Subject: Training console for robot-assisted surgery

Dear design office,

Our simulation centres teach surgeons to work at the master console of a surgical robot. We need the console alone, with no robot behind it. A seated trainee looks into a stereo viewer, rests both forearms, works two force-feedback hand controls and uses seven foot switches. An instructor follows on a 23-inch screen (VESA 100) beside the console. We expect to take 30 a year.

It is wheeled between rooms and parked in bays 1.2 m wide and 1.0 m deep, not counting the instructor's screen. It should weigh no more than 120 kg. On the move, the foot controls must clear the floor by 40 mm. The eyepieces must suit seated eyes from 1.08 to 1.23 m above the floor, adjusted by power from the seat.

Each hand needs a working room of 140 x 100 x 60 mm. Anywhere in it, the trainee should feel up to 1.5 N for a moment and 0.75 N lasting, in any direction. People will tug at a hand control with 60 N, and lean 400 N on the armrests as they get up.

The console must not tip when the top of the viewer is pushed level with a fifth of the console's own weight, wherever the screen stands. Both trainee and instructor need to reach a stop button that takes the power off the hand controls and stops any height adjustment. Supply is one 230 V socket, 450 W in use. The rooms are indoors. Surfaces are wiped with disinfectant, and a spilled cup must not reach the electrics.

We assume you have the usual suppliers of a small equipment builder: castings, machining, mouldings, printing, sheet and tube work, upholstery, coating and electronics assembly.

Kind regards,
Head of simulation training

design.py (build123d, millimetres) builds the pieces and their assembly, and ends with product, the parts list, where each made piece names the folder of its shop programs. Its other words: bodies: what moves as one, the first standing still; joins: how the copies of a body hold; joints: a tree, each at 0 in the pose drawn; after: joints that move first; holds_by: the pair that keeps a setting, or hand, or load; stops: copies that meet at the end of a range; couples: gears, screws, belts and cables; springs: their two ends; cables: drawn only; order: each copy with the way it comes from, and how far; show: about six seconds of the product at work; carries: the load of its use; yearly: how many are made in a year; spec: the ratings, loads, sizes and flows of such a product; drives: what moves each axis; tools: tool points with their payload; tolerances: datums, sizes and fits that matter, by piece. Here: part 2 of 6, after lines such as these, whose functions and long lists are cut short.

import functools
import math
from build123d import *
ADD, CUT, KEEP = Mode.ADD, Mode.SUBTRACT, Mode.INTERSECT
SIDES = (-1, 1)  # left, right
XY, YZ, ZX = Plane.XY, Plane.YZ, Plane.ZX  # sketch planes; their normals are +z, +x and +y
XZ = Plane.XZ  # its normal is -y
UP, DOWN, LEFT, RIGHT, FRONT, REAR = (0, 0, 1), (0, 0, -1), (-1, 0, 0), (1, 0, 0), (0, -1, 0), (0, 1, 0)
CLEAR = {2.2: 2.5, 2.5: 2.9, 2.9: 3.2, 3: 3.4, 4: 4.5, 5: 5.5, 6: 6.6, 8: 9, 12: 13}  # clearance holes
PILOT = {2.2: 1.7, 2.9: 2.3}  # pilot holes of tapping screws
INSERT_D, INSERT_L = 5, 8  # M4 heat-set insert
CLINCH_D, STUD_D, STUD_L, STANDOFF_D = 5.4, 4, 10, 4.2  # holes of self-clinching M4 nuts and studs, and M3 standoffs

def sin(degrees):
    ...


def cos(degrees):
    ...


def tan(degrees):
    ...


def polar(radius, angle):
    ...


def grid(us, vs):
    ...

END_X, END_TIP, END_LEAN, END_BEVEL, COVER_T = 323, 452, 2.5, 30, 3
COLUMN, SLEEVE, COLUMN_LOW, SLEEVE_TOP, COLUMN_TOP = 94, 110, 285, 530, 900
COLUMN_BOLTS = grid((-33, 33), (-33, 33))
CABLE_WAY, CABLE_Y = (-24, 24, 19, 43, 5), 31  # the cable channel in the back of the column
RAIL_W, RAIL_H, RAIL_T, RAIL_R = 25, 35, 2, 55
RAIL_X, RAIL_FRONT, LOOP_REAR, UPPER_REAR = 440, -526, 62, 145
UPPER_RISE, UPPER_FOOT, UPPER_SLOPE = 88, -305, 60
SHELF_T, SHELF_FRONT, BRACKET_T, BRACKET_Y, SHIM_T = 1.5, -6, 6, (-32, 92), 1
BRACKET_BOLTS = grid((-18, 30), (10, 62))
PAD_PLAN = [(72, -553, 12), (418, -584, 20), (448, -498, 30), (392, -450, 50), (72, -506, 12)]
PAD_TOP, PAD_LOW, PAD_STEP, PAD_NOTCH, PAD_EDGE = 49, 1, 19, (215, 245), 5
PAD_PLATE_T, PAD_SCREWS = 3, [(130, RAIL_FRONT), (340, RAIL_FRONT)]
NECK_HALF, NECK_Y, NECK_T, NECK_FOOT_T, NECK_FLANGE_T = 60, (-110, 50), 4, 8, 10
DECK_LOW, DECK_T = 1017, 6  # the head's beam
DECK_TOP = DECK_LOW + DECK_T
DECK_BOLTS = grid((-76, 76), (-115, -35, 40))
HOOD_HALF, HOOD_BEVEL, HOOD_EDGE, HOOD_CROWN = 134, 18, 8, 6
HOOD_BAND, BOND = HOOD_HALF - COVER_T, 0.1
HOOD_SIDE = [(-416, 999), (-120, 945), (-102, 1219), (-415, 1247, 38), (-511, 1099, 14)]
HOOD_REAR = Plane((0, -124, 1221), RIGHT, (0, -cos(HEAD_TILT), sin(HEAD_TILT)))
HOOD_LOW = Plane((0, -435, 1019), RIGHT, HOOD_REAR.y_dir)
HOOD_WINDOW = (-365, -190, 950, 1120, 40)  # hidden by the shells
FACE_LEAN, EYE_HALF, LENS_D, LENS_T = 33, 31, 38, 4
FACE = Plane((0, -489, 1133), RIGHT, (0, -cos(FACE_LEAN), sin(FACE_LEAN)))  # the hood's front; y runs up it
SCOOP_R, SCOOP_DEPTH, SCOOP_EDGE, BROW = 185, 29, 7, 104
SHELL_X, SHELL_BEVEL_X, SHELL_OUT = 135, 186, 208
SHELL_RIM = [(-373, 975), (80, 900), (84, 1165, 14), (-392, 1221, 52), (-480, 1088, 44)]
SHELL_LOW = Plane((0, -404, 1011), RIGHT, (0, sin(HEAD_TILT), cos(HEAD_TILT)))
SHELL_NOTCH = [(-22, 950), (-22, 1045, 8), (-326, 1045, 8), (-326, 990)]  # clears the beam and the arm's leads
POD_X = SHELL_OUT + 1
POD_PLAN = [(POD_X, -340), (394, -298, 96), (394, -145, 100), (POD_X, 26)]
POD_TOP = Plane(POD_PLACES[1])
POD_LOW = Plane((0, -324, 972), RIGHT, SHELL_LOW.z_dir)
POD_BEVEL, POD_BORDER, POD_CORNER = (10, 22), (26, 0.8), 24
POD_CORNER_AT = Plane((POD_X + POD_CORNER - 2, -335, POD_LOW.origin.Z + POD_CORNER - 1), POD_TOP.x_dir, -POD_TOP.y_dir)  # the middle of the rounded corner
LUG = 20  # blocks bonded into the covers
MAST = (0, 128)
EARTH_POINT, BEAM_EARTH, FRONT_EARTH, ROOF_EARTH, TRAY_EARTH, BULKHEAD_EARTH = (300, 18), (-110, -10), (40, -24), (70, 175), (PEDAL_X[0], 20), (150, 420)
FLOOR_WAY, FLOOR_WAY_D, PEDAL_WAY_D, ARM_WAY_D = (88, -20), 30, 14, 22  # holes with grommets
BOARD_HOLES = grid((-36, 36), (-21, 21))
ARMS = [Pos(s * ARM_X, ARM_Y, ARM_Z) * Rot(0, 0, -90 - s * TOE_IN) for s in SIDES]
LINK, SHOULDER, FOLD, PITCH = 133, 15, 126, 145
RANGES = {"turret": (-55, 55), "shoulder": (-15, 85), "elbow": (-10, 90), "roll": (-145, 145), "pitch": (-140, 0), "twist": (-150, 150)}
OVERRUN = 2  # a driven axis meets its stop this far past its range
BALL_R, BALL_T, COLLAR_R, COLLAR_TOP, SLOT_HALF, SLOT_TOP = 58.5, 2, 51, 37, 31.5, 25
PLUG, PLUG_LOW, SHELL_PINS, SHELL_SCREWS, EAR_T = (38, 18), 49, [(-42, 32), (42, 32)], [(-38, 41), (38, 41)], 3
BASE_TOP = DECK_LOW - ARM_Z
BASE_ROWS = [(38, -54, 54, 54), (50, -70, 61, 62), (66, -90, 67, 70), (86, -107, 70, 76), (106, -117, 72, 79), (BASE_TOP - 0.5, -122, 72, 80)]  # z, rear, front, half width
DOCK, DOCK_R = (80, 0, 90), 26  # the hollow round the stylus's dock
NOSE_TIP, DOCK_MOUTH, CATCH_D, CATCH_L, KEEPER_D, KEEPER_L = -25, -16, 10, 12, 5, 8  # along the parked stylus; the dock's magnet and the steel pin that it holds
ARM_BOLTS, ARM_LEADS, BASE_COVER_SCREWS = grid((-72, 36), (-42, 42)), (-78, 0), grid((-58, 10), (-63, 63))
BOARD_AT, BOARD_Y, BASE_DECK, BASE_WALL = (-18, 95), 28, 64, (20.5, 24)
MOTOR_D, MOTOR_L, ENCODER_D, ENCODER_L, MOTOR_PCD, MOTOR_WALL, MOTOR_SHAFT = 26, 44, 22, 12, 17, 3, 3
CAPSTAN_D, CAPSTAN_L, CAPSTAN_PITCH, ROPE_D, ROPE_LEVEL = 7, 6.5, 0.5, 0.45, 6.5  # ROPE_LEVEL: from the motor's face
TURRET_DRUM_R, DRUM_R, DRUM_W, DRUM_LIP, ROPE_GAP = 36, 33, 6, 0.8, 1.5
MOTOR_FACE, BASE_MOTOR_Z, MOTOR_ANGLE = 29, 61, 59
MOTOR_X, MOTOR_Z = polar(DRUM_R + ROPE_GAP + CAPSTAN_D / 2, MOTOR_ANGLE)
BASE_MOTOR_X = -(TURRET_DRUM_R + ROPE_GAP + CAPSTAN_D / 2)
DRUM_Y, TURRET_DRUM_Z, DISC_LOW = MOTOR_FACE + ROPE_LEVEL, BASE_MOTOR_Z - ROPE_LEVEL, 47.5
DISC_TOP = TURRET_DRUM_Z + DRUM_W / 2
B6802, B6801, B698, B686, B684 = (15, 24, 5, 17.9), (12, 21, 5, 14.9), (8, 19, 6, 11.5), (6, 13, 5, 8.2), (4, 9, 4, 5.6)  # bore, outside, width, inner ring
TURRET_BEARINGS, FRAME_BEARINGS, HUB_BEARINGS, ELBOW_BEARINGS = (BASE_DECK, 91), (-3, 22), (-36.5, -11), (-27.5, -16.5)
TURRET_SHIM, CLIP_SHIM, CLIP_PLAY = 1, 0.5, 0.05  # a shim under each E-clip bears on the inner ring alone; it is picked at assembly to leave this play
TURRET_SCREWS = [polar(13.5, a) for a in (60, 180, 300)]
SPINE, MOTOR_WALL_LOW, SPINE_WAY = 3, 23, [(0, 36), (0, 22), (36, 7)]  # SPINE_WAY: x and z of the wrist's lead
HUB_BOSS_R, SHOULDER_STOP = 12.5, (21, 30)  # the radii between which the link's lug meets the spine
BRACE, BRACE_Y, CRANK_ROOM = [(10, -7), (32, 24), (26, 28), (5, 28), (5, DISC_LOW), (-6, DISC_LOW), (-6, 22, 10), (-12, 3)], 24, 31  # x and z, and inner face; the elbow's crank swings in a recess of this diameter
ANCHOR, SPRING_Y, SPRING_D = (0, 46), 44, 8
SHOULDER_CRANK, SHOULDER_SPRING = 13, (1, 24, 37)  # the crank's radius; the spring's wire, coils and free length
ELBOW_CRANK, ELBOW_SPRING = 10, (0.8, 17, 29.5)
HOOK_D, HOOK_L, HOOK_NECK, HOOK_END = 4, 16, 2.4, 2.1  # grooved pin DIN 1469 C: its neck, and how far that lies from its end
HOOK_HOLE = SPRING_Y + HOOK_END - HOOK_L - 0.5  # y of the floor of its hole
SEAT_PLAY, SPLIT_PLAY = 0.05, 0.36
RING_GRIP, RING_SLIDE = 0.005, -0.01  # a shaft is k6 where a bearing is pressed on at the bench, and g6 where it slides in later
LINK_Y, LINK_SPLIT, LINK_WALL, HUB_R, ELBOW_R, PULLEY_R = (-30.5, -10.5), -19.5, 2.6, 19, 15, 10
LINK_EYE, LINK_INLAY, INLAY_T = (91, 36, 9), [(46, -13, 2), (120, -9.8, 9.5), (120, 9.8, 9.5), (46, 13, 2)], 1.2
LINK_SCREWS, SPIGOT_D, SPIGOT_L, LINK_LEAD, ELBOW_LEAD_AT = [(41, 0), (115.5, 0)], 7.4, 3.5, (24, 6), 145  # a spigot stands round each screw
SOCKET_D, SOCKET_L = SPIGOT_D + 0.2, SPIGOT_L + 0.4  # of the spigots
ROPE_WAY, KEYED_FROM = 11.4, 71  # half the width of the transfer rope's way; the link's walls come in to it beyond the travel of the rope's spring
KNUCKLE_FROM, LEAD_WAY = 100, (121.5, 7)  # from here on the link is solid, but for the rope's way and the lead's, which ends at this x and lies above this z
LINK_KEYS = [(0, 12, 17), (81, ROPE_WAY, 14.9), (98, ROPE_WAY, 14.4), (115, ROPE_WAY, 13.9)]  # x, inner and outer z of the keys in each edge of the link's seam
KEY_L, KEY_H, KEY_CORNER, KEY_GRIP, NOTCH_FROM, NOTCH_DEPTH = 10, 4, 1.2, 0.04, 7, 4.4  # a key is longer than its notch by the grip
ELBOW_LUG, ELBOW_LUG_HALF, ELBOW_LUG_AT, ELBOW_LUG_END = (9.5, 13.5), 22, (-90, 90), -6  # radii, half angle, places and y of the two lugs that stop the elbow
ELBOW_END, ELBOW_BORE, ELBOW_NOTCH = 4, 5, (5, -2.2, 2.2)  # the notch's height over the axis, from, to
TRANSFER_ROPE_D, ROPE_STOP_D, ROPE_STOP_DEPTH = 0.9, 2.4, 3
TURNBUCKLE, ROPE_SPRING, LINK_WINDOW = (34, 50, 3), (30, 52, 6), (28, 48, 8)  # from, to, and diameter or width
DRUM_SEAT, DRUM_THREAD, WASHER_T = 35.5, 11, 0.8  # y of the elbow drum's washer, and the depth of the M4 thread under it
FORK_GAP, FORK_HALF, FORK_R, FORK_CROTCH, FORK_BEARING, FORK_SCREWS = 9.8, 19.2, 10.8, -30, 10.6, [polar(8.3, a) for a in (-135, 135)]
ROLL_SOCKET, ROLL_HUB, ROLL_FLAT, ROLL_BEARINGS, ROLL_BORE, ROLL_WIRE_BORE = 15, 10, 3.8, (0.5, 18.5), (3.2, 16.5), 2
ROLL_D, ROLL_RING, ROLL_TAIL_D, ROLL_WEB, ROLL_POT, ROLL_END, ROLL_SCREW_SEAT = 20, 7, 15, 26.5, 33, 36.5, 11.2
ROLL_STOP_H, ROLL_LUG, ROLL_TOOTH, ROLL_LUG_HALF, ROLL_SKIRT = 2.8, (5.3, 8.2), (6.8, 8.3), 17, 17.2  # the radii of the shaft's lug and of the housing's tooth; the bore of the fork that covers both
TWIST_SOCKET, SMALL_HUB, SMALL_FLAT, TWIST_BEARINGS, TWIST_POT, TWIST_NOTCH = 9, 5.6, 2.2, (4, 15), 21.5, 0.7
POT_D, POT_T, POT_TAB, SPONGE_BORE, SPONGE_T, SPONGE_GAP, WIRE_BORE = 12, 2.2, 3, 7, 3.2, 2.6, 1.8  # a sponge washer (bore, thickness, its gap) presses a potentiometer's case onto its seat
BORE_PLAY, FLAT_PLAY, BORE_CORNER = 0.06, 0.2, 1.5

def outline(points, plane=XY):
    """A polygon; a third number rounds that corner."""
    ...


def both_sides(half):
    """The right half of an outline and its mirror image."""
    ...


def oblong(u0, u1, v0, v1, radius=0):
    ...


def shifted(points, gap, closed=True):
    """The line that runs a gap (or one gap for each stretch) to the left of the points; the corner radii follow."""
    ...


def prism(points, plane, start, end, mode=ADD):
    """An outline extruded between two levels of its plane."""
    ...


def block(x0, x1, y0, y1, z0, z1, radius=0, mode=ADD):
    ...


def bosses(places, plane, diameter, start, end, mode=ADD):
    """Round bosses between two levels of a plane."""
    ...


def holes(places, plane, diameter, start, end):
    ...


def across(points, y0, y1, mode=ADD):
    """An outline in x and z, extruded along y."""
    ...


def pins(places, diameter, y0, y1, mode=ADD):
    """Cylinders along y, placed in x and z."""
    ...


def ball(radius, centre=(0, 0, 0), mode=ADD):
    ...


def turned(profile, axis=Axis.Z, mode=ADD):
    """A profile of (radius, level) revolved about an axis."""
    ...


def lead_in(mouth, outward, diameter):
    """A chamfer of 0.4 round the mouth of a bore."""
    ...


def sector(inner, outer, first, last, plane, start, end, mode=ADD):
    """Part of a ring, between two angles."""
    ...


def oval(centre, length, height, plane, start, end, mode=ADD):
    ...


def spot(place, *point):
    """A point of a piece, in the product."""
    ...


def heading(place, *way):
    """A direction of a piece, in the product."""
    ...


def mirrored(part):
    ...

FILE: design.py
@functools.cache
def make_column_bracket():
    """Welded over the loop's rear rail, and under the shelf as far back as the upper rail; bolted to the column's side over a shim."""
    front, rear, top = *BRACKET_Y, UPPER_RISE - SHELF_T
    near, far = LOOP_REAR - RAIL_W / 2 - 0.1, LOOP_REAR + RAIL_W / 2 + 0.1
    with BuildPart() as bracket:
        prism([(front, -5, 6), (near, -5, 2), (near, RAIL_H), (far, RAIL_H), (far, 0), (rear, 0, 4), (UPPER_REAR + 5, top - 15, 4), (UPPER_REAR + 5, top), (front, top, 6)], YZ, 0, BRACKET_T)
        holes(BRACKET_BOLTS, YZ, CLEAR[8], 0, BRACKET_T)
    return bracket.part


@functools.cache
def make_bracket_shim():
    """The welded frame goes over the column with room on both sides."""
    (y0, z0), (y1, z1) = BRACKET_BOLTS[0], BRACKET_BOLTS[-1]
    with BuildPart() as shim:
        prism(oblong(y0 - 12, y1 + 12, z0 - 12, z1 + 12, 4), YZ, 0, SHIM_T)
        holes(BRACKET_BOLTS, YZ, CLEAR[8], 0, SHIM_T)
    return shim.part


@functools.cache
def make_pad_plate():
    """Stiffens an arm pad.."""
    with BuildPart() as plate:
        prism(shifted(PAD_PLAN, 8), XY, -PAD_PLATE_T / 2, PAD_PLATE_T / 2)
        holes(PAD_SCREWS, XY, CLINCH_D, -PAD_PLATE_T, PAD_PLATE_T)
    return plate.part


@functools.cache
def make_right_arm_pad():
    """Skinned foam; its front hangs over the rail, less deeply at the outer end."""
    front = RAIL_FRONT - RAIL_W / 2 - 0.5
    with BuildPart() as pad:
        prism(PAD_PLAN, XY, PAD_LOW, PAD_TOP)
        fillet(pad.faces().sort_by(Axis.Z)[-1].edges(), PAD_EDGE)
        prism([(PAD_NOTCH[0], 0), (500, 0), (500, PAD_STEP), (PAD_NOTCH[1], PAD_STEP, 20)], XZ, 400, 600, CUT)
        prism([(0, front), (RAIL_X - 42, front), (RAIL_X + 30, front + 19), (RAIL_X + 30, -400), (0, -400)], XY, 0, RAIL_H, CUT)
        prism(shifted(PAD_PLAN, 7.8), XY, 0, RAIL_H + PAD_PLATE_T, CUT)
        holes(PAD_SCREWS, XY, 9, RAIL_H, RAIL_H + PAD_PLATE_T + 4)  # room for the clinch nuts
    return pad.part


def make_left_arm_pad():
    return mirrored(make_right_arm_pad())


# ---------------------------------------------------------------- head
NECK_PLAN = oblong(-NECK_HALF, NECK_HALF, *NECK_Y, 2 * NECK_T)
NECK_TOP = DECK_LOW - NECK_FLANGE_T
MAST_BOLTS = grid((-26, 26), (MAST[1] - 26, MAST[1] + 26))


def make_neck_foot():
    with BuildPart() as foot:
        prism(NECK_PLAN, XY, COLUMN_TOP, COLUMN_TOP + NECK_FOOT_T)
        holes(COLUMN_BOLTS, XY, CLEAR[8], COLUMN_TOP, NECK_TOP)
        prism(oblong(*CABLE_WAY), XY, COLUMN_TOP, NECK_TOP, CUT)
    return foot.part


def make_neck_tube():
    with BuildPart() as tube:
        prism(NECK_PLAN, XY, COLUMN_TOP + NECK_FOOT_T, NECK_TOP)
        prism(shifted(NECK_PLAN, NECK_T), XY, COLUMN_TOP, NECK_TOP, CUT)
    return tube.part


def make_neck_flange():
    """Carries the head's beam, and the monitor arm on its tail.."""
    with BuildPart() as flange:
        prism(both_sides([(90, -130, 10), (90, 66, 10), (44, MAST[1] + 42, 12)]), XY, NECK_TOP, DECK_LOW)
        prism(shifted(NECK_PLAN, NECK_T + 2), XY, NECK_TOP, DECK_LOW, CUT)
        holes([*DECK_BOLTS, *MAST_BOLTS], XY, 6, NECK_TOP, DECK_LOW)  # M6
    return flange.part


def beside(a, b, share, gap):
    """The place of a block that lies flat against the wall from a to b, so far to its left."""
    way = (Vector(*b[:2]) - Vector(*a[:2]))
    point = Vector(*a[:2]) + way * share + Vector(-way.Y, way.X).normalized() * gap
    return point.X, point.Y, math.degrees(math.atan2(way.Y, way.X))


SHELL_LUGS = [(SHELL_OUT - COVER_T - LUG / 2, y, 0) for y in (-343, 24)]
POD_LUGS = [beside(*POD_PLAN[:2], 0.5, COVER_T + LUG / 2), beside(*POD_PLAN[2:], 0.5, COVER_T + LUG / 2)]
HOOD_LUGS = grid((LUG / 2 - HOOD_BAND, HOOD_BAND - LUG / 2), (-385, -172))
LID_SCREWS = grid((-112, 112), (64,))


def make_head_beam():
    """The plate that the arms hang from and all covers stand on.."""
    wing = [beside(*POD_PLAN[:2], 0.42, 6)[:2], (387, -292, 80), (387, -148, 90), beside(*POD_PLAN[2:], 0.7, 6)[:2]]
    with BuildPart() as beam:
        prism(both_sides([(112, -422, 4), (135, -399), (180, -394, 10), (200, -366, 10), (200, -316), *wing, (200, wing[-1][1]), (200, 48, 10), (150, 76, 10)]), XY, DECK_LOW, DECK_TOP)
        prism(oblong(-44, 44, -90, 30, 15), XY, DECK_LOW, DECK_TOP, CUT)
        prism(oblong(-90, 90, -320, -170, 25), XY, DECK_LOW, DECK_TOP, CUT)
        holes(DECK_BOLTS, XY, CLEAR[6], DECK_LOW, DECK_TOP)
        holes([*((s * x, y) for s in SIDES for x, y, _ in SHELL_LUGS + POD_LUGS), *HOOD_LUGS, *LID_SCREWS], XY, 5.5, DECK_LOW, DECK_TOP)
        holes([spot(arm, *p, 0)[:2] for arm in ARMS for p in ARM_BOLTS], XY, CLEAR[4], DECK_LOW, DECK_TOP)
        holes([spot(arm, *ARM_LEADS, 0)[:2] for arm in ARMS], XY, ARM_WAY_D, DECK_LOW, DECK_TOP)
        holes([spot(arm, *p, 0)[:2] for arm in ARMS for p in BASE_COVER_SCREWS], XY, 8, DECK_LOW, DECK_TOP)  # for the screwdriver
        holes([BEAM_EARTH], XY, 4, DECK_LOW, DECK_TOP)  # M4
    return beam.part


@functools.cache
def make_cover_block():
    with BuildPart() as lug:
        block(-LUG / 2, LUG / 2, -LUG / 2, LUG / 2, 0, LUG)
        holes([(0, 0)], XY, INSERT_D, 0, LUG)
    return lug.part


def shell_form(inset):
    """A shell's shape, run on below and beyond its rim: 6 degrees of draft, a bevel and a flat side."""
    draft, bevel = 6, SHELL_OUT - SHELL_BEVEL_X
    start, knee = SHELL_X - 10, SHELL_BEVEL_X - SHELL_X
    line = shifted([(-10 * tan(draft), start), (knee * tan(draft), SHELL_BEVEL_X), (knee * tan(draft) + bevel, SHELL_OUT), (100, SHELL_OUT)], -inset, closed=False)
    line[0] = (line[0][0] + (start - line[0][1]) * tan(draft), start)
    sections = [outline([(*p[:2], q[2] - inset if len(q) > 2 else 12 - inset) for p, q in zip(shifted(SHELL_RIM, gap), SHELL_RIM)], YZ.offset(x)) for gap, x, *_ in line[:3]]
    with BuildPart() as form:
        loft(sections, ruled=True)
    return form.part


@functools.cache
def make_right_head_shell():
    outside, inside = shell_form(0), shell_form(COVER_T)
    with BuildPart() as shell:
        add(outside)
        add(inside, mode=CUT)
        split(bisect_by=YZ.offset(SHELL_X))
        split(bisect_by=SHELL_LOW)
        prism(SHELL_NOTCH, YZ, SHELL_OUT - 10, SHELL_OUT + 1, CUT)
    return shell.part


def make_left_head_shell():
    return mirrored(make_right_head_shell())


def pod_form(inset):
    """A pod's shape, run on below and beyond its rim: upright walls round the arm's base, a bevel and a sloping top."""
    (x0, y0), a, b, (x1, y1) = POD_PLAN
    plan = [(x0 - 15, y0 - 15 * (a[1] - y0) / (a[0] - x0)), a, b, (x1 - 15, y1 - 15 * (b[1] - y1) / (b[0] - x1))]
    with BuildPart() as form:
        prism(shifted(plan, [inset, inset, inset, 0]), XY, 890, 1200)
        split(bisect_by=POD_TOP.offset(-inset), keep=Keep.BOTTOM)
        top = form.faces().sort_by(Axis.Z)[-1]
        slope = math.degrees(math.atan2(*POD_BEVEL))
        shrink = 1 - inset * (tan(slope / 2) + tan(45 - slope / 2)) / math.hypot(*POD_BEVEL)
        chamfer(top.edges().sort_by(Axis.X)[1:], POD_BEVEL[0] * shrink, POD_BEVEL[1] * shrink, reference=top)
        top = max(form.faces().filter_by(POD_TOP), key=lambda face: face.area)
        chamfer(top.edges().sort_by(Axis.X)[1:], *POD_BORDER, reference=top)
    return form.part


@functools.cache
def make_right_pod():
    """Drawn in the plane of its top."""
    outside, inside = pod_form(0), pod_form(COVER_T)
    with BuildPart() as placed:
        add(outside)
        add(inside, mode=CUT)
        split(bisect_by=YZ.offset(POD_X))
        split(bisect_by=POD_LOW)
        sector(POD_CORNER, POD_CORNER + 12, 180, 270, POD_CORNER_AT, -10, 10, CUT)
    with BuildPart() as pod:
        add(POD_TOP.location.inverse() * placed.part)
    return pod.part


def make_left_pod():
    return mirrored(make_right_pod())


LID_T, LID_R = 2, 12
LEDGE, LEDGE_GAP, LEDGE_LEAD_IN = 30, 0.2, (6, 3)  # on each of the hood's cheeks, under the lid's front
GROMMET, GROMMET_D = (MAST[0], 1105), 30  # over the mast; its bore of 25 passes a moulded HDMI or DisplayPort plug, 20 x 11


def make_head_lid():
    """Closes the head between the shells; its upturned edge closes the back of the hood."""
    (y0, z0, _), (y1, z1, _) = SHELL_RIM[2:4]
    back = HOOD_REAR.offset(-0.5 - LID_T)
    knee = back.intersect(Axis((0, y0, z0), (0, y1 - y0, z1 - z0)))
    tip = back.from_local_coords((0, HOOD_CROWN))
    with BuildPart() as lid:
        line = [(LID_SCREWS[0][1] - 12, DECK_TOP), (y0, DECK_TOP, 2 * LID_T), (y0, z0, LID_R), (knee.Y, knee.Z, LID_T), (tip.Y, tip.Z)]
        prism(line + shifted(line, LID_T, closed=False)[::-1], YZ, -SHELL_X + 0.5, SHELL_X - 0.5)
        prism(both_sides([(0, HOOD_CROWN - 1), (HOOD_HALF - HOOD_BEVEL, -1), (SHELL_X, -HOOD_BEVEL - 2), (SHELL_X, 20)]), back, -1, LID_T + 1, CUT)
        holes(LID_SCREWS, XY, CLINCH_D, DECK_TOP, DECK_TOP + LID_T)
        holes([GROMMET], XZ, GROMMET_D, -y0 - 1, -y0 + 5)
    return lid.part


SCOOP = Axis(FACE.from_local_coords((0, 0, SCOOP_R - SCOOP_DEPTH)), FACE.y_dir)
NOSE_D, NOSE_TOP = 28, -8


def scoop(grow, mode, brow=True):
    """The hollow for the face: part of a cylinder that runs out through the chin and ends at the brow."""
    radius = SCOOP_R + grow
    end = [(radius, BROW + grow * 0.8, 20 + grow), (radius - 60, BROW + 16 + grow), (0, BROW + 16 + grow)] if brow else [(radius, BROW), (0, BROW)]
    turned([(0, -130), (radius, -130), *end], SCOOP, mode)


def nose_room(grow, mode):
    skin = shifted([(NOSE_D / 2, -110), (NOSE_D / 2, NOSE_TOP - 14), (NOSE_D / 6, NOSE_TOP), (0, NOSE_TOP)], -grow, closed=False)
    turned([(0, -110), *skin], Axis(FACE.from_local_coords((0, 0, -SCOOP_DEPTH + NOSE_D / 2 - 1.5)), FACE.y_dir), mode)


def hood_section(inset, bevel=0):
    """The hood's side view, so far down its bevel."""
    (_, _, top), (_, _, chin) = HOOD_SIDE[3:]
    radii = (0, 0, 0, max(top - inset - bevel * 0.55, 4), max(chin - inset - bevel * 0.2, 4))
    return [(*point[:2], radius) for point, radius in zip(shifted(HOOD_SIDE, [0, inset, *[inset + bevel] * 3]), radii)]


def hood_form(inset):
    """Crowned on top, and bevelled along both sides; the bevels run on past the cheeks."""
    side, flat = hood_section(inset), HOOD_HALF - HOOD_BEVEL - inset * tan(22.5)
    crown = [*side[:2], (side[2][0], side[2][1] + HOOD_CROWN), (side[3][0] + HOOD_CROWN * tan(FACE_LEAN), side[3][1] + HOOD_CROWN, side[3][2]), side[4]]
    with BuildPart() as form:
        loft([outline(points, YZ.offset(x)) for x, points in ((-flat, side), (0, crown), (flat, side))])
        for s in SIDES:
            loft([outline(hood_section(inset, bevel), YZ.offset(s * (flat + bevel))) for bevel in (0, 42)], ruled=True)
        crease = [edge for edge in form.edges() if abs(abs((edge @ 0.5).X) - flat) < 0.01 and (edge @ 0.5).Y < -200 and (edge @ 0.5).Z > 1000]
        fillet(crease, HOOD_EDGE - inset)
    return form.part


VIEWER_SCREWS = grid((-58, 58), (-18, 36))
EYES = [(-EYE_HALF, 11), (EYE_HALF, 11)]
LIGHT_BOX_FACE, BARREL_RIM = -SCOOP_DEPTH - 6, -15
PLATE_LOW, CUP_T = -48, 2
EYE_HOLE, PEG_HOLE = LENS_D + 1, 9


def nose_cup():
    """The part of the nose's recess that belongs to the eyepiece plate."""
    with BuildPart() as cup:
        nose_room(CUP_T, ADD)
        prism(oblong(-30, 30, PLATE_LOW, 10), FACE, -50, -SCOOP_DEPTH + 2, KEEP)
    return cup.part


def hood_shape(inset):
    """The hood's shape with its hollows, run on below and beyond its rim."""
    form = hood_form(inset)
    with BuildPart() as shape:
        add(form)
        scoop(inset, CUT)
        fillet(shape.edges(Select.NEW), SCOOP_EDGE - inset)
        nose_room(CUP_T + 1 + inset, CUT)
    return shape.part


def make_hood():
    outside, inside = hood_shape(0), hood_shape(COVER_T)
    with BuildPart() as hood:
        add(outside)
        add(inside, mode=CUT)
        split(bisect_by=HOOD_REAR)
        split(bisect_by=HOOD_LOW)
        split(bisect_by=YZ.offset(BOND - HOOD_BAND))
        split(bisect_by=YZ.offset(HOOD_BAND - BOND), keep=Keep.BOTTOM)
        holes(EYES, FACE, EYE_HOLE, -SCOOP_DEPTH - 10, 0)
        holes(VIEWER_SCREWS, FACE, PEG_HOLE, LIGHT_BOX_FACE, 0)
    return hood.part


@functools.cache
def make_hood_cheek():
    """Cemented onto the hood's edge, filled and painted with it. The lid's front slides onto its ledge."""
    rear, front = (Vector(0, *corner[:2]) for corner in SHELL_RIM[2:4])
    seat = Plane(HOOD_REAR.intersect(Axis(rear, front - rear)), rear - front, RIGHT)  # x runs back along the lid's top
    top, (ramp, drop) = -LID_T - LEDGE_GAP, LEDGE_LEAD_IN
    with BuildPart() as cheek:
        prism(hood_section(0, HOOD_BEVEL - COVER_T), YZ, 0, COVER_T)
        split(bisect_by=HOOD_REAR)
        split(bisect_by=XY.offset(DECK_TOP))
        prism(oblong(*HOOD_WINDOW), YZ, 0, COVER_T, CUT)
        prism([(-ramp, top), (LEDGE - ramp, top), (LEDGE, top - drop), (LEDGE, top - 3 * drop), (-ramp, top - 3 * drop - LEDGE)], seat, 0, COVER_T)
    return cheek.part


def make_eyepiece_plate():
    """Bonded into the hood's hollow, with two barrels and a notch for the nose; the light box is screwed to its four pegs."""
    cup = nose_cup()
    with BuildPart() as relief:  # clears the rim of the hood's notch
        nose_room(CUP_T + 3, ADD)
        scoop(-1, CUT, brow=False)
    with BuildPart() as plate:
        prism(both_sides([(73, PLATE_LOW, 30), (76, 45, 4)]), FACE, -SCOOP_DEPTH - 1, 0)
        scoop(-3, CUT, brow=False)
        bosses(EYES, FACE, LENS_D + 9, -SCOOP_DEPTH - 1, BARREL_RIM)
        scoop(-2 * BOND, KEEP, brow=False)
        bosses(VIEWER_SCREWS, FACE, 8, LIGHT_BOX_FACE, -18.5)
        add(relief.part, mode=CUT)
        add(cup)
        nose_room(0, CUT)
        holes(EYES, FACE, LENS_D + 0.5, -SCOOP_DEPTH - 1, BARREL_RIM - 2)
        holes(EYES, FACE, LENS_D - 2, BARREL_RIM - 2, BARREL_RIM)
        holes(VIEWER_SCREWS, FACE, PILOT[2.9], LIGHT_BOX_FACE, LIGHT_BOX_FACE + 12)
    return plate.part


def make_forehead_pad():
    with BuildPart() as pad:
        prism(oblong(-64, 64, 52, 82, 5), FACE, -SCOOP_DEPTH - 1, 5)
        scoop(0, KEEP, brow=False)
        scoop(-8, CUT, brow=False)
        fillet(pad.edges(Select.NEW), 2.5)
    return pad.part


LENS_SEAT = BARREL_RIM - 2 - LENS_T
DISPLAY_FACE, DISPLAY_SIZE, DISPLAY_SCREWS = -104, (122, 74, 12), grid((-68, 68), (-8, 30))


def make_light_box():
    """Two black cells between the lenses and the two halves of the display.."""
    front, eye = LIGHT_BOX_FACE, EYES[0][1]
    with BuildPart() as box:
        prism(oblong(-66, 66, eye - 37, eye + 33, 6), FACE, front - 3, front)
        loft([outline(oblong(-half, half, eye - high, eye + high, 4), FACE.offset(z)) for half, high, z in ((52.5, 22, front - 3), (62, 36, DISPLAY_FACE + 8))])
        prism(oblong(-74, 74, eye - 38, eye + 38, 5), FACE, DISPLAY_FACE, DISPLAY_FACE + 3)
        prism(oblong(-62, 62, eye - 36, eye + 36, 4), FACE, DISPLAY_FACE, DISPLAY_FACE + 8)
        bosses(DISPLAY_SCREWS, FACE, 9, DISPLAY_FACE, DISPLAY_FACE + 10)
        nose_room(CUP_T + COVER_T + 1.5, CUT)
        bosses(EYES, FACE, LENS_D, front, LENS_SEAT - 1.6)
        for s in SIDES:
            loft([outline(oblong(*sorted((s, s * half)), eye - high, eye + high, 2), FACE.offset(z)) for half, high, z in ((50.5, 20, front - 3), (60, 34, DISPLAY_FACE + 8), (60, 34, DISPLAY_FACE))], ruled=True, mode=CUT)
        holes(EYES, FACE, LENS_D - 4, front - 4, 0)
        holes(VIEWER_SCREWS, FACE, CLEAR[2.9], front - 3, front)
        holes(VIEWER_SCREWS, FACE, 7, DISPLAY_FACE, front - 3)  # for the screwdriver
        holes(DISPLAY_SCREWS, FACE, PILOT[2.9], DISPLAY_FACE, DISPLAY_FACE + 10)
    return box.part


# ---------------------------------------------------------------- haptic arm: base and turret
def base_form(inset):
    sections = []
    for z, rear, front, half in BASE_ROWS:
        wall = inset * (1 + max(0, 86 - z) / 160)  # the wall is measured level, so it widens where the skin flares
        with BuildSketch(XY.offset(z)) as section:
            with Locations(((rear + front) / 2, 0)):
                Ellipse((front - rear) / 2 - wall, half - wall)
        sections.append(section.sketch)
    with BuildPart() as form:
        loft(sections)
        turned([(0, -DOCK_R - inset), (DOCK_R + inset, -DOCK_R - inset, DOCK_R + inset - 2), (DOCK_R + inset, 60), (0, 60)], Axis(DOCK, UP), CUT)
    return form.part


PARKED = Rot(0, SHOULDER, 0) * Pos(LINK, 0, 0) * Rot(0, -FOLD, 0) * Pos(LINK, 0, 0) * Rot(0, PITCH, 0)  # the stylus in its dock
DOCK_AXIS, CATCH_BACK = Axis(PARKED.position, heading(PARKED, *RIGHT)), NOSE_TIP - CATCH_L


@functools.cache
def make_drum_side_base_cover():
    """Half of the dark bell round an arm's base, with half of the dock's cup; it comes off sideways, and bares a board and the turret's rope."""
    outside, inside = base_form(0), base_form(2)
    with BuildPart() as room:
        add(inside)
        for x, y in BASE_COVER_SCREWS:
            block(x - 4.5, x + 4.5, *sorted((y - math.copysign(4.5, y), 1.5 * y)), BASE_TOP - 19, BASE_TOP - 6, 4, CUT)
    with BuildPart() as cover:
        add(outside)
        add(room.part, mode=CUT)
        turned([(0, CATCH_BACK - 2), (7.5, CATCH_BACK - 2), (9.5, NOSE_TIP - 2), (9.5, DOCK_MOUTH), (0, DOCK_MOUTH)], DOCK_AXIS)
        seat = CATCH_D / 2 + BOND
        turned([(0, CATCH_BACK - 2), (1.5, CATCH_BACK - 2), (1.5, CATCH_BACK), (seat, CATCH_BACK), (seat, NOSE_TIP), (4.2, NOSE_TIP), (7, DOCK_MOUTH - 1.2), (8.2, DOCK_MOUTH), (0, DOCK_MOUTH)], DOCK_AXIS, CUT)
        holes(BASE_COVER_SCREWS, XY, PILOT[2.9], BASE_TOP - 19, BASE_TOP - 6)
        split(bisect_by=ZX.offset(0.25))
    return cover.part


@functools.cache
def make_link_side_base_cover():
    return make_drum_side_base_cover().mirror(XZ)


def motor_holes(centre, angle, plane, start, end):
    """The pilot and the two screws of a motor; the screws lie across the line to the drum."""
    holes([centre], plane, 10.2, start, end)
    holes([(centre[0] + u, centre[1] + v) for u, v in (polar(s * MOTOR_PCD / 2, angle + 90) for s in SIDES)], plane, CLEAR[2.5], start, end)

BOARD_SCREWS = [(BOARD_AT[0] + u, BOARD_AT[1] + v) for u, v in BOARD_HOLES]
TURRET_LUG = 8  # half the angle of the turret's stop lug


@functools.cache
def make_arm_base_frame():
    """Holds the turret's bearings, its motor and both boards, and is bolted under the head's beam.."""
    top, bearing_top, motor = BASE_TOP - 6, TURRET_BEARINGS[1] + B6802[2], (BASE_MOTOR_X, 0)
    with BuildPart() as frame:
        block(-62, 30, -BASE_WALL[1], BASE_WALL[1], BASE_DECK, BASE_DECK + 4, 3)
        bosses([(0, 0)], XY, 70, BASE_DECK, BASE_DECK + 4)
        bosses([motor], XY, 32, BASE_MOTOR_Z - MOTOR_WALL, BASE_DECK + 4)
        plate = both_sides([(50, 46, 8), (68.5, 15, 4), (68.5, 5, 4), (50, -5), (50, -43), (68.5, -53, 4), (68.5, -63, 4), (50, -84), (20, -100, 8)])
        prism([(v, u, *r) for u, v, *r in plate], XY, top, BASE_TOP)
        bosses(ARM_BOLTS, XY, 11, BASE_TOP - 11, BASE_TOP)
        for s in SIDES:
            across(oblong(-62, 30, BASE_DECK, top), *sorted((s * BASE_WALL[0], s * BASE_WALL[1])))
            pins(BOARD_SCREWS, 7, *sorted((s * (BASE_WALL[0] - 1.5), s * BOARD_Y)))
            angle = RANGES["turret"][1] + OVERRUN + TURRET_LUG
            sector(26, 34, *sorted((s * angle, s * (angle + 14))), XY, DISC_TOP + 1, BASE_DECK)  # the turret's stops
        across(oblong(-44, 8, 82, 112, 8), -BOARD_Y, BOARD_Y, CUT)
        block(10, 40, -19, 19, BASE_DECK, BASE_DECK + 4, 2, CUT)  # through this and the next window a driver reaches the ends of the turret's rope
        block(-92, 30, -19, 19, top, BASE_TOP, 8, CUT)
        bosses([(0, 0)], XY, 32, BASE_DECK, bearing_top)
        across(oblong(-2, 2, BASE_DECK, 82), -BASE_WALL[0], BASE_WALL[0])
        holes([motor], XY, MOTOR_D + 0.6, BASE_MOTOR_Z, top)
        motor_holes(motor, 0, XY, BASE_MOTOR_Z - MOTOR_WALL, BASE_MOTOR_Z)
        r = (B6802[1] + SEAT_PLAY) / 2
        turned([(0, BASE_DECK), (r + 0.5, BASE_DECK), (r, BASE_DECK + 0.5), (r, BASE_DECK + B6802[2]), (r - 1.3, BASE_DECK + B6802[2]), (r - 1.3, TURRET_BEARINGS[1]),
                (r, TURRET_BEARINGS[1]), (r, bearing_top - 0.5), (r + 0.5, bearing_top), (0, bearing_top)], mode=CUT)
        holes(ARM_BOLTS, XY, INSERT_D, BASE_TOP - 11, BASE_TOP)
        holes(BASE_COVER_SCREWS, XY, CLEAR[2.9], top, BASE_TOP)
        holes(BASE_COVER_SCREWS, XY, 6.2, top + 3, BASE_TOP)
        pins(BOARD_SCREWS, PILOT[2.9], -BOARD_Y, BOARD_Y, CUT)
    return frame.part


def drum_rim(radius, level, flat):
    """The profile of a rope drum's rim: between two lips, a track as wide as the rope's three wraps walk along the capstan."""
    a, b, lip = level - DRUM_W / 2, level + DRUM_W / 2, radius + DRUM_LIP
    return [(flat, a), (lip, a), (lip, a + DRUM_LIP), (radius, a + DRUM_LIP), (radius, b - DRUM_LIP), (lip, b - DRUM_LIP), (lip, b), (flat, b)]


TENSION_D, TENSION_L, TENSION_AT, POCKET = 4, 14, 21, 4.8  # the rope's tension spring lies in a pocket of its drum
SPRING_EYE, ROPE_ANCHOR, ANCHOR_SEAT, EYE_T = (-TENSION_L / 2 - 3, TENSION_AT), (-15, 22.5), 1.2, 0.6
HORN_R, HORN_AT, HORN_MOUTH = 6, (38, 145), 22  # each end of the rope leaves the track over a horn, at this angle of the drum


def rope_way(face, radius, angle, goal, depth):
    """A funnel from the track to a point in the drum's face; the rope runs into it on a horn that is tangent to the track."""
    horn, mouth = polar(radius - HORN_R, angle), angle + math.copysign(HORN_MOUTH, 90 - angle)
    with BuildSketch(face) as funnel:
        add(outline([horn, polar(radius + 2, angle), polar(radius + 2, mouth), (goal[0], goal[1] + 1.5), (goal[0], goal[1] - 2.5)]))
        with Locations(horn):
            Circle(HORN_R, mode=CUT)
    extrude(funnel.sketch, depth, dir=-face.z_dir, mode=CUT)


def rope_pocket(face, radius):
    """In a drum's face: the spring's pocket and screw, the friction post that the rope goes once round, the screw of its fixed end, and both ways in."""
    end, post = TENSION_L / 2, (TENSION_L / 2 + 5.5, TENSION_AT + 2.2)
    prism(oblong(-end - 0.5, post[0], TENSION_AT - 3.5, TENSION_AT + 3.5, 2), face, -POCKET, 0, CUT)
    holes([post], face, 6.6, -POCKET, 0)
    rope_way(face, radius, HORN_AT[0], post, 3.9)
    bosses([post], face, 4, -POCKET, 0)
    prism(oblong(SPRING_EYE[0] - 2.6, -end + 2, TENSION_AT - 2.6, TENSION_AT + 2.6, 2), face, -ANCHOR_SEAT - EYE_T, 0, CUT)
    holes([ROPE_ANCHOR], face, 5.6, -ANCHOR_SEAT, 0)
    rope_way(face, radius, HORN_AT[1], (ROPE_ANCHOR[0] - 2, ROPE_ANCHOR[1]), ANCHOR_SEAT + 0.4)
    holes([SPRING_EYE, ROPE_ANCHOR], face, PILOT[2.2], -DRUM_W, 0)


def channel(points, diameter, radius):
    """A round way for wires through the points."""
    with BuildLine() as line:
        FilletPolyline(*points, radius=radius)
    with BuildSketch(Plane(line.wire() @ 0, z_dir=line.wire() % 0)) as bore:
        Circle(diameter / 2)
    sweep(bore.sketch, line.wire(), mode=CUT)


DRUM_OUT = DRUM_Y + DRUM_W / 2  # y of the drums' outer faces
TURRET_DRUM_FACE = Plane((0, 0, DISC_TOP), (*polar(1, -104), 0), UP)
SHOULDER_DRUM_FACE = Plane((0, -DRUM_OUT, 0), DOWN, FRONT)
ELBOW_DRUM_FACE = Plane((0, DRUM_OUT, 0), LEFT, REAR).rotated((0, 134.5, 0))


@functools.cache
def make_turret_frame():
    """The turret's drum, with a spine below it that carries both motors, the springs' anchors and the bearings of the shoulder axis."""
    first, last, (near, far) = FRAME_BEARINGS[0], FRAME_BEARINGS[1] + B698[2], SHOULDER_STOP
    with BuildPart() as frame:
        turned([(0, DISC_LOW), (TURRET_DRUM_R - 2, DISC_LOW), *drum_rim(TURRET_DRUM_R, TURRET_DRUM_Z, TURRET_DRUM_R - 2)[:-1], (0, DISC_TOP)])
        across(both_sides([(near - 1, 1.5), (near, 0), (far + 1.5, 0, 1), (36, 16), (47, 27), (47, 37), (42, DISC_LOW)]), -SPINE, SPINE)
        pins([(0, 0)], 2 * HUB_BOSS_R, first, last)
        for s in SIDES:
            across([(s * 3, MOTOR_WALL_LOW), (s * 31, MOTOR_WALL_LOW, 4), (s * 34, 30), (s * 32, 44), (s * 18, DISC_LOW), (s * 3, DISC_LOW)], *sorted((s * MOTOR_FACE, s * (MOTOR_FACE + MOTOR_WALL))))
            across(oblong(*sorted((s * 3, s * 5.6)), 8 if s > 0 else 24, DISC_LOW), *sorted((0, s * (last if s > 0 else MOTOR_FACE))))
            across(oblong(-5, 5, ANCHOR[1] - 5, ANCHOR[1] + 5, 2), *sorted((s * 26, s * DRUM_OUT)))
        across(BRACE, BRACE_Y, MOTOR_FACE + MOTOR_WALL)
        pins([(0, 0)], CRANK_ROOM, last, DRUM_OUT, CUT)
        sector(28, 34, -TURRET_LUG, TURRET_LUG, XY, DISC_TOP, BASE_DECK - 1.5)
        for s in SIDES:
            pins([(s * MOTOR_X, MOTOR_Z)], MOTOR_D + 0.6, -MOTOR_FACE, MOTOR_FACE, CUT)
            motor_holes((s * MOTOR_X, MOTOR_Z), s * MOTOR_ANGLE, XZ, *sorted((-s * MOTOR_FACE, -s * (MOTOR_FACE + MOTOR_WALL))))
            pins([ANCHOR], HOOK_D, *sorted((s * HOOK_HOLE, s * DRUM_OUT)), CUT)
        r, floor = (B698[1] + SEAT_PLAY) / 2, FRAME_BEARINGS[1] - 0.3  # the spacer, not the seat, places the second bearing
        turned([(0, first), (r + 0.5, first), (r, first + 0.5), (r, first + B698[2]), (r - 1.3, first + B698[2]), (r - 1.3, floor),
                (r, floor), (r, last - 0.5), (r + 0.5, last), (0, last)], Axis.Y, CUT)
        channel([(x, 0, z) for x, z in SPINE_WAY], CHANNEL_D, 6)
        pins(SHELL_PINS, 4.6, -SPINE, SPINE, CUT)
        pins(SHELL_SCREWS, CLEAR[2.9], -SPINE, SPINE, CUT)
        holes([(0, 0)], XY, 9, 33, DISC_TOP)
        holes([(0, 0)], XY, 12.2, DISC_TOP - 3.5, DISC_TOP)
        holes(TURRET_SCREWS, XY, PILOT[2.9], DISC_TOP - 9, DISC_TOP)
        rope_pocket(TURRET_DRUM_FACE, TURRET_DRUM_R)
    return frame.part


def stepped(steps, bore, chamfer=0.3):
    """The profile of a hollow shaft from (diameter, from, to), chamfered at both ends."""
    skin = [(d / 2, z) for d, *levels in steps for z in levels]
    (r0, z0), (r1, z1) = skin[0], skin[-1]
    return [(bore / 2, z0), (r0 - chamfer, z0), (r0, z0 + chamfer), *skin[1:-1], (r1, z1 - chamfer), (r1 - chamfer, z1), (bore / 2, z1)]


TURRET_CLIP_Z, TURRET_SEAT, TURRET_SLIDE = TURRET_BEARINGS[1] + B6802[2] + TURRET_SHIM + CLIP_PLAY, B6802[0] + RING_GRIP, B6802[0] + RING_SLIDE
TURRET_SHAFT = stepped([(12, DISC_TOP - 3, DISC_TOP), (34, DISC_TOP, DISC_TOP + 3), (17.6, DISC_TOP + 3, BASE_DECK), (TURRET_SEAT, BASE_DECK, BASE_DECK + B6802[2]),
                        (TURRET_SLIDE, BASE_DECK + B6802[2] + 1, TURRET_CLIP_Z), (12, TURRET_CLIP_Z, TURRET_CLIP_Z + 1.35), (TURRET_SLIDE, TURRET_CLIP_Z + 1.35, 101)], 9, 0.5)


@functools.cache
def make_turret_shaft():
    """Hollow, for the leads of the wrist and of the two motors that ride in the turret.."""
    with BuildPart() as shaft:
        turned(TURRET_SHAFT)
        holes(TURRET_SCREWS, XY, CLEAR[2.9], DISC_TOP, DISC_TOP + 3)
    return shaft.part


TURRET_SPACER = stepped([(17.6, BASE_DECK + B6802[2], TURRET_BEARINGS[1])], B6802[0] + 0.25, 0.2)


def make_turret_spacer():
    """Between the inner rings of the turret's bearings.."""
    return shaft(TURRET_SPACER)


CAPSTAN = stepped([(CAPSTAN_D, 0, CAPSTAN_L)], MOTOR_SHAFT + 0.03)


@functools.cache
def make_capstan():
    """Bonded onto the motor's shaft with retaining compound.; its helical groove for the rope is cut but not drawn."""
    with BuildPart() as capstan:
        turned(CAPSTAN)
    return capstan.part


def ball_form(inset):
    radius, neck = BALL_R - inset, COLLAR_R - inset
    with BuildSketch(XZ) as half:
        with BuildLine():
            skin = CenterArc((0, 0), radius, -90, 113)
            collar = Spline(skin @ 1, (neck, 33), (neck + 1, COLLAR_TOP), tangents=(skin % 1, (0.5, 1)))
            Polyline(collar @ 1, (0, COLLAR_TOP), (0, -radius))
        make_face()
    with BuildPart() as form:
        revolve(half.sketch, Axis.Z)
    return form.part


def ball_shell(ear_t, screw_hole):
    """Half of the turret's ball; two pins locate it on the spine."""
    outside, inside = ball_form(0), ball_form(BALL_T)
    slot = [(-SLOT_HALF, -70), (SLOT_HALF, -70), (SLOT_HALF, SLOT_TOP, 8), (-SLOT_HALF, SLOT_TOP, 8)]
    lowest = SHOULDER + RANGES["shoulder"][1] + OVERRUN
    with BuildPart() as room:
        add(inside)
        pins(SHELL_PINS, 8, SPINE, BALL_R, CUT)
        pins(SHELL_PINS, 4, 0.4, SPINE, CUT)
    with BuildPart() as recess:
        oval((0, 0), PLUG[0] + 0.4, PLUG[1] + 0.4, XZ, -BALL_R - 1, -PLUG_LOW)
        ball(BALL_R - 0.8, mode=CUT)
    with BuildPart() as shell:
        add(outside)
        add(room.part, mode=CUT)
        split(bisect_by=ZX.offset(0.1))
        prism(slot, YZ, 0, 70, CUT)
        prism(slot, Plane((0, 0, 0), FRONT, (cos(lowest), 0, -sin(lowest))), 0, 70, CUT)
        add(recess.part, mode=CUT)
        for (x0, z0), (x1, z1) in zip(SHELL_PINS, SHELL_SCREWS):  # the ears, inside the base's cover
            across([(x0 - 3.5, z0), (x0 + 3.5, z0), (x1 + 3.5, z1), (x1 - 3.5, z1)], SPINE, SPINE + ear_t)
        pins(SHELL_SCREWS, 7, SPINE, SPINE + ear_t)
        pins(SHELL_SCREWS, screw_hole, SPINE, SPINE + ear_t, CUT)
    return shell.part


@functools.cache
def make_drum_side_ball_shell():
    return ball_shell(EAR_T, CLEAR[2.9])


@functools.cache
def make_link_side_ball_shell():
    return ball_shell(8, PILOT[2.9]).mirror(XZ)


@functools.cache
def make_ball_plug():
    """Stuck into the side of a shell."""
    with BuildPart() as plug:
        oval((0, 0), *PLUG, XZ, -BALL_R - 1, -PLUG_LOW)
        ball(BALL_R + 0.5, mode=KEEP)
        ball(BALL_R - 0.8, mode=CUT)
    return plug.part


# ---------------------------------------------------------------- haptic arm: upper link, drawn along x
def taper(r0, r1, length):
    """The outline round two circles."""
    lean = math.degrees(math.asin((r0 - r1) / length))
    rear, front = r0 * tan(45 + lean / 2), r1 * tan(45 - lean / 2)
    return [(-r0, -rear, r0), (length + r1, -front, r1), (length + r1, front, r1), (-r0, rear, r0)]


PULLEY_Y = (ELBOW_BEARINGS[0] + B6801[2], ELBOW_BEARINGS[1])
LINK_SEATS = [(0, B698, HUB_BEARINGS), (LINK, B6801, ELBOW_BEARINGS)]
LINK_SCREW_SEATS = (LINK_Y[1] + 2, LINK_Y[1] - 3.2)


def key_outline(x, inner, outer, side, less=0):
    """Anticlockwise in x and z, from the open inner side round both outer corners."""
    half, top = side * (KEY_L / 2 - less), side * (outer - less)
    return [(x + half, side * inner), (x + half, top, KEY_CORNER - less), (x - half, top, KEY_CORNER - less), (x - half, side * inner)]


KEYS = [key_outline(x, inner, outer, s) for s in SIDES for x, inner, outer in LINK_KEYS[::s]]
NOTCHES = [key_outline(x, NOTCH_FROM, outer, s, KEY_GRIP / 2) for s in SIDES for x, _, outer in LINK_KEYS[::s]]


@functools.cache
def link_body():
    clear = PULLEY_R + 1.6
    with BuildPart() as body:
        across(taper(HUB_R, ELBOW_R, LINK), *LINK_Y)
        fillet(body.faces().filter_by(Axis.Y).edges(), 3)
    with BuildPart() as room:  # for the transfer rope and the wrist's wires
        edge = [(14, 15.4), (KEYED_FROM, 13.9), (KEYED_FROM, ROPE_WAY), (KNUCKLE_FROM, ROPE_WAY)]
        across([*((x, -z) for x, z in edge), *edge[::-1]], LINK_Y[0] + LINK_WALL, LINK_Y[1] - LINK_WALL)
        across(oblong(KNUCKLE_FROM, *LEAD_WAY, ROPE_WAY), LINK_Y[0] + LINK_WALL, PULLEY_Y[0])
        pins([(0, 0), (LINK, 0)], 26, *LINK_Y, CUT)
        pins([(0, 0), (LINK, 0)], 2 * clear, *PULLEY_Y)
        across(oblong(0, LINK, -ROPE_WAY, ROPE_WAY), *PULLEY_Y)
        lead = Plane((LINK, 0, 0), (cos(ELBOW_LEAD_AT), 0, sin(ELBOW_LEAD_AT)), REAR)  # the lead passes under the bearing and bends into the elbow's shaft here
        prism(oblong(-3, 15, -2, 2, 1), lead, LINK_Y[0] + 1.2, ELBOW_BEARINGS[0] + 0.5)
        block(*LINK_WINDOW[:2], LINK_SPLIT - LINK_WINDOW[2] / 2, LINK_SPLIT + LINK_WINDOW[2] / 2, -HUB_R, -PULLEY_R, 2)  # the way to the turnbuckle, inside the ball
        oval((LINK_EYE[0], 0), LINK_EYE[1] + 3, LINK_EYE[2] + 3, XZ, -LINK_Y[1], -LINK_Y[0], CUT)
        pins(LINK_SCREWS, SPIGOT_D + 4, *LINK_Y, CUT)
    with BuildPart() as link:
        add(body.part)
        add(room.part, mode=CUT)
        oval((LINK_EYE[0], 0), *LINK_EYE[1:], XZ, -LINK_Y[1], -LINK_Y[0], CUT)
        for face, way in zip(LINK_Y, (1, -1)):  # seats of the inlays
            across(shifted(LINK_INLAY, -0.2), *sorted((face, face + way * INLAY_T)), CUT)
    return link.part


def link_seats():
    """The seats of both pairs of bearings."""
    for x, (_, outside, width, _), (outer, inner) in LINK_SEATS:
        pins([(x, 0)], outside + SEAT_PLAY, outer - 0.3, inner + width, CUT)
        pins([(x, 0)], outside - 2.6, outer - 0.8, inner + width + 1, CUT)
        for y, outward in zip(PULLEY_Y, (REAR, FRONT)):
            lead_in((x, y, 0), outward, outside + SEAT_PLAY)


@functools.cache
def make_link_outer_half():
    """With the shoulder's rope drum and the crank of its spring. It is pushed onto its bearings and the inner half's keys dry, and comes off again for the rope and the lead."""
    body, crank = link_body(), (SHOULDER_CRANK, 0)
    with BuildPart() as half:
        add(body)
        split(bisect_by=ZX.offset(LINK_SPLIT), keep=Keep.BOTTOM)
        turned([*drum_rim(DRUM_R, -DRUM_Y, 14)[1:], (14, LINK_Y[0]), (0, LINK_Y[0]), (0, -DRUM_OUT)], Axis.Y)
        pins([crank], 9, -DRUM_OUT, LINK_Y[0])
        pins(LINK_SCREWS, SPIGOT_D, LINK_SPLIT, LINK_SPLIT + SPIGOT_L)
        for notch in NOTCHES:
            across(notch, LINK_SPLIT - NOTCH_DEPTH, LINK_SPLIT, CUT)
        link_seats()
        pins([crank], HOOK_D, -DRUM_OUT, -HOOK_HOLE, CUT)
        pins([(0, 0)], 5, -DRUM_OUT, LINK_SPLIT, CUT)  # a punch pushes the shaft out through this
        pins(LINK_SCREWS, PILOT[2.2], LINK_Y[0] + LINK_WALL, LINK_SPLIT + SPIGOT_L, CUT)
        rope_pocket(SHOULDER_DRUM_FACE, DRUM_R)
    return half.part


@functools.cache
def make_link_inner_half():
    """The elbow's two lugs meet their stops together, so that the bearings feel none of their 350 N; each is pressed with 22 MPa.
    Its keys stand in the outer half's notches without play, so that the two halves twist as one closed tube."""
    body = link_body()
    low, high = (SHOULDER + end + s * OVERRUN for s, end in zip(SIDES, RANGES["shoulder"]))
    with BuildPart() as half:
        add(body)
        split(bisect_by=ZX.offset(LINK_SPLIT))
        for key in KEYS:
            across(key, LINK_SPLIT - KEY_H, LINK_SPLIT)
        chamfer(half.faces().sort_by(Axis.Y)[:len(KEYS)].edges(), 0.4)
        pins([(0, 0)], 2 * HUB_BOSS_R + 2, LINK_Y[1], -SPINE - 1)
        sector(HUB_BOSS_R + 0.5, SHOULDER_STOP[1], high - 180, low, XZ, 0.5 - SPINE, 3.5 - LINK_Y[1])
        for at in ELBOW_LUG_AT:
            sector(*ELBOW_LUG, at - ELBOW_LUG_HALF, at + ELBOW_LUG_HALF, XZ.shift_origin((LINK, 0, 0)), -ELBOW_LUG_END, 2 - LINK_Y[1])
        link_seats()
        pins(LINK_SCREWS, SOCKET_D, LINK_SPLIT, LINK_SPLIT + SOCKET_L, CUT)
        pins(LINK_SCREWS, CLEAR[2.2], LINK_SPLIT, LINK_Y[1], CUT)
        pins(LINK_SCREWS[1:], 4.6, LINK_SCREW_SEATS[1], LINK_Y[1], CUT)
        pins([LINK_LEAD], 5, LINK_SPLIT, LINK_Y[1], CUT)
    return half.part


@functools.cache
def make_link_inlay():
    """A tongue that runs out of the ball; it is stuck into the link's side, over its screw."""
    with BuildPart() as inlay:
        across(LINK_INLAY, -INLAY_T / 2, INLAY_T / 2)
        oval((LINK_EYE[0], 0), *LINK_EYE[1:], XZ, -INLAY_T / 2, INLAY_T / 2, CUT)
    return inlay.part


@functools.cache
def make_slot_shroud():
    """Turns with the link, and closes the ball's slot."""
    outer, half = BALL_R - BALL_T - 1, SLOT_HALF - 1
    with BuildPart() as shroud:
        sector(20, outer + 1, -100, 24, XZ, -half, half)
        ball(outer, mode=KEEP)
        ball(outer - 1.8, mode=CUT)
        sector(34, outer - 2.2, -21, 21, XZ, -LINK_Y[1] - 2, -LINK_Y[1])
        across(taper(HUB_R + 0.3, ELBOW_R + 0.3, LINK), -half - 1, LINK_Y[1], CUT)
        pins(LINK_SCREWS[:1], CLEAR[2.2], LINK_Y[1], 0, CUT)
    return shroud.part


def pulley(bearing, levels, seat):
    """Steps of a shaft in the link's two bearings: their seats and shoulders, and a pulley for the transfer rope."""
    (a, b), (outer, inner), width, shoulder = PULLEY_Y, levels, bearing[2], round(bearing[3] - 0.5)
    return [(seat, outer, outer + width), (shoulder, outer + width, a + 0.5), (2 * PULLEY_R + 2, a + 0.5, a + 1.5), (2 * PULLEY_R, a + 1.5, b - 1.5), (2 * PULLEY_R + 2, b - 1.5, b - 0.5),
            (shoulder, b - 0.5, inner), (seat, inner, inner + width)]


HUB_SEAT, HUB_SLIDE, ELBOW_SEAT, ELBOW_SLIDE = (bearing[0] + fit for bearing in (B698, B6801) for fit in (RING_GRIP, RING_SLIDE))
ROLL_SEAT, SMALL_SEAT = B686[0] + RING_GRIP, B684[0] + RING_GRIP
DRUM_HUB, TRANSFER_END, DRUM_GRIP = FRAME_BEARINGS[1] + B698[2], DRUM_SEAT - 0.3, 0.04
TRANSFER_FLAT = (3, DRUM_HUB, TRANSFER_END)  # height over the axis, from, to
DRUM_BORE = (HUB_SLIDE - DRUM_GRIP, TRANSFER_FLAT[0] - DRUM_GRIP / 2)  # diameter and flat
ELBOW_HUB = ELBOW_BEARINGS[1] + B6801[2]  # y of the forearm's hub, which bears on the inner ring
TRANSFER_SHAFT = stepped([*pulley(B698, HUB_BEARINGS, HUB_SEAT), (HUB_SLIDE, HUB_BEARINGS[1] + B698[2] + 1, TRANSFER_END)], 0)
ELBOW_SHAFT = stepped([*pulley(B6801, ELBOW_BEARINGS, ELBOW_SEAT), (ELBOW_SLIDE, ELBOW_HUB + 1, ELBOW_END)], ELBOW_BORE)
TRANSFER_SOCKET, ELBOW_SOCKET = 65, 180  # at mid-range, the sockets of the rope's stops look away from each other
FLAT_DOWN = Plane((0, 0, 0), DOWN, REAR)  # the transfer shaft's frame


def socket_mouth(angle):
    """Where a crimped stop of the transfer rope sits in a pulley, and the way into it."""
    return (*polar(PULLEY_R + 1, angle), LINK_SPLIT), (*polar(-1, angle), 0)


def shaft(profile, *flats, socket=None, drilled=None):
    """A turned shaft along z, with flats toward +x."""
    with BuildPart() as part:
        turned(profile)
        if drilled:
            turned(drilled, mode=CUT)
        for height, start, end in flats:
            block(height, 10, -10, 10, start, end, mode=CUT)
        if socket:
            mouth, inward = socket_mouth(socket)
            holes([(0, 0)], Plane(mouth, z_dir=inward), ROPE_STOP_D, 0, ROPE_STOP_DEPTH)
    return part.part


def flat_bore(plane, diameter, height, start, end, corner=0):
    """A bore for a shaft with a flat toward the plane's x axis."""
    with BuildSketch(plane.offset(start)) as sketch:
        Circle(diameter / 2)
        with Locations((height + diameter / 2, 0)):
            Rectangle(diameter, diameter, mode=CUT)
        if corner:
            fillet(sketch.vertices(), corner)
    extrude(sketch.sketch, end - start, dir=plane.z_dir, mode=CUT)


def milled_socket(mouth, hub, flat, depth):
    """The bore for a shaft's hub."""
    flat_bore(mouth, hub + BORE_PLAY, flat + FLAT_PLAY, -depth, 0, BORE_CORNER)
    lead_in(mouth.origin, mouth.z_dir, hub + BORE_PLAY)


@functools.cache
def make_transfer_shaft():
    """Runs in the turret, carries the link on two more bearings, and brings the elbow's drive into the link.."""
    end, floor = TRANSFER_END, TRANSFER_END - DRUM_THREAD
    return shaft(TRANSFER_SHAFT, TRANSFER_FLAT, socket=TRANSFER_SOCKET, drilled=[(0, end), (2, end), (2, floor), (1.65, floor), (1.65, floor - 2.5), (0, floor - 3.5)])  # M4


def make_elbow_shaft():
    """Hollow, for the wrist's wires."""
    return shaft(ELBOW_SHAFT, ELBOW_NOTCH, socket=ELBOW_SOCKET)


HUB_SPACER, BEARING_SPACER = (stepped([(11, start + B698[2], end)], 8.1, 0.2) for start, end in ((HUB_BEARINGS[1], FRAME_BEARINGS[0]), FRAME_BEARINGS))
ELBOW_CRANK_AT = polar(ELBOW_CRANK, FOLD - SHOULDER)  # the drum turns with the forearm


def make_hub_spacer():
    return shaft(HUB_SPACER)


def make_bearing_spacer():
    return shaft(BEARING_SPACER)


@functools.cache
def make_elbow_drum():
    """A tight fit on the transfer shaft's flat."""
    with BuildPart() as drum:
        turned([(0, DRUM_HUB), (5.2, DRUM_HUB), (5.2, DRUM_HUB + 1), (8, DRUM_HUB + 1), *drum_rim(DRUM_R, DRUM_Y, 8)[:-1], (0, DRUM_OUT)], Axis.Y)
        holes([polar(22, a) for a in (210, 270, 330)], ELBOW_DRUM_FACE, 14, -DRUM_W, 0)
        rope_pocket(ELBOW_DRUM_FACE, DRUM_R)
        pins([ELBOW_CRANK_AT], 9, DRUM_HUB + 1, DRUM_OUT)
        pins([ELBOW_CRANK_AT], HOOK_D, DRUM_HUB + 1, DRUM_OUT, CUT)
        flat_bore(FLAT_DOWN, *DRUM_BORE, DRUM_HUB, DRUM_SEAT)
        turned([(0, DRUM_HUB), (4.4, DRUM_HUB), (DRUM_BORE[1] - 0.2, DRUM_HUB + 1.6), (0, DRUM_HUB + 1.6)], Axis.Y, CUT)
        pins([(0, 0)], 9.6, DRUM_SEAT, DRUM_OUT, CUT)
    return drum.part


# ---------------------------------------------------------------- haptic arm: forearm and wrist, drawn along x
ROLL_CLIP, TWIST_CLIP = (levels[1] + bearing[2] + CLIP_SHIM + CLIP_PLAY for levels, bearing in ((ROLL_BEARINGS, B686), (TWIST_BEARINGS, B684)))
ROLL_SHAFT = stepped([(ROLL_HUB, -ROLL_SOCKET, -ROLL_STOP_H), (2 * ROLL_LUG[1], -ROLL_STOP_H, -0.4), (8, -0.4, ROLL_BEARINGS[0]), (ROLL_SEAT, ROLL_BEARINGS[0], ROLL_CLIP), (5, ROLL_CLIP, ROLL_CLIP + 0.75),
                      (ROLL_SEAT, ROLL_CLIP + 0.75, ROLL_WEB - 0.5), (SMALL_SEAT, ROLL_WEB - 0.5, ROLL_POT + 3)], ROLL_WIRE_BORE, 0.2)
TWIST_SHAFT = stepped([(SMALL_HUB, -TWIST_SOCKET, TWIST_BEARINGS[0]), (SMALL_SEAT, TWIST_BEARINGS[0], TWIST_CLIP), (3.2, TWIST_CLIP, TWIST_CLIP + 0.65), (SMALL_SEAT, TWIST_CLIP + 0.65, TWIST_POT + 3)], WIRE_BORE, 0.2)
AXLE_START, AXLE_END, NOSE_HALF = 3.5, 17.3, FORK_GAP - 0.5
WRIST_AXLE = stepped([(SMALL_HUB, AXLE_START, FORK_BEARING), (SMALL_SEAT, FORK_BEARING, AXLE_END)], WIRE_BORE, 0.2)
POT_FLAT, FORK_POT = 1.7, FORK_BEARING + B684[2] + 0.4
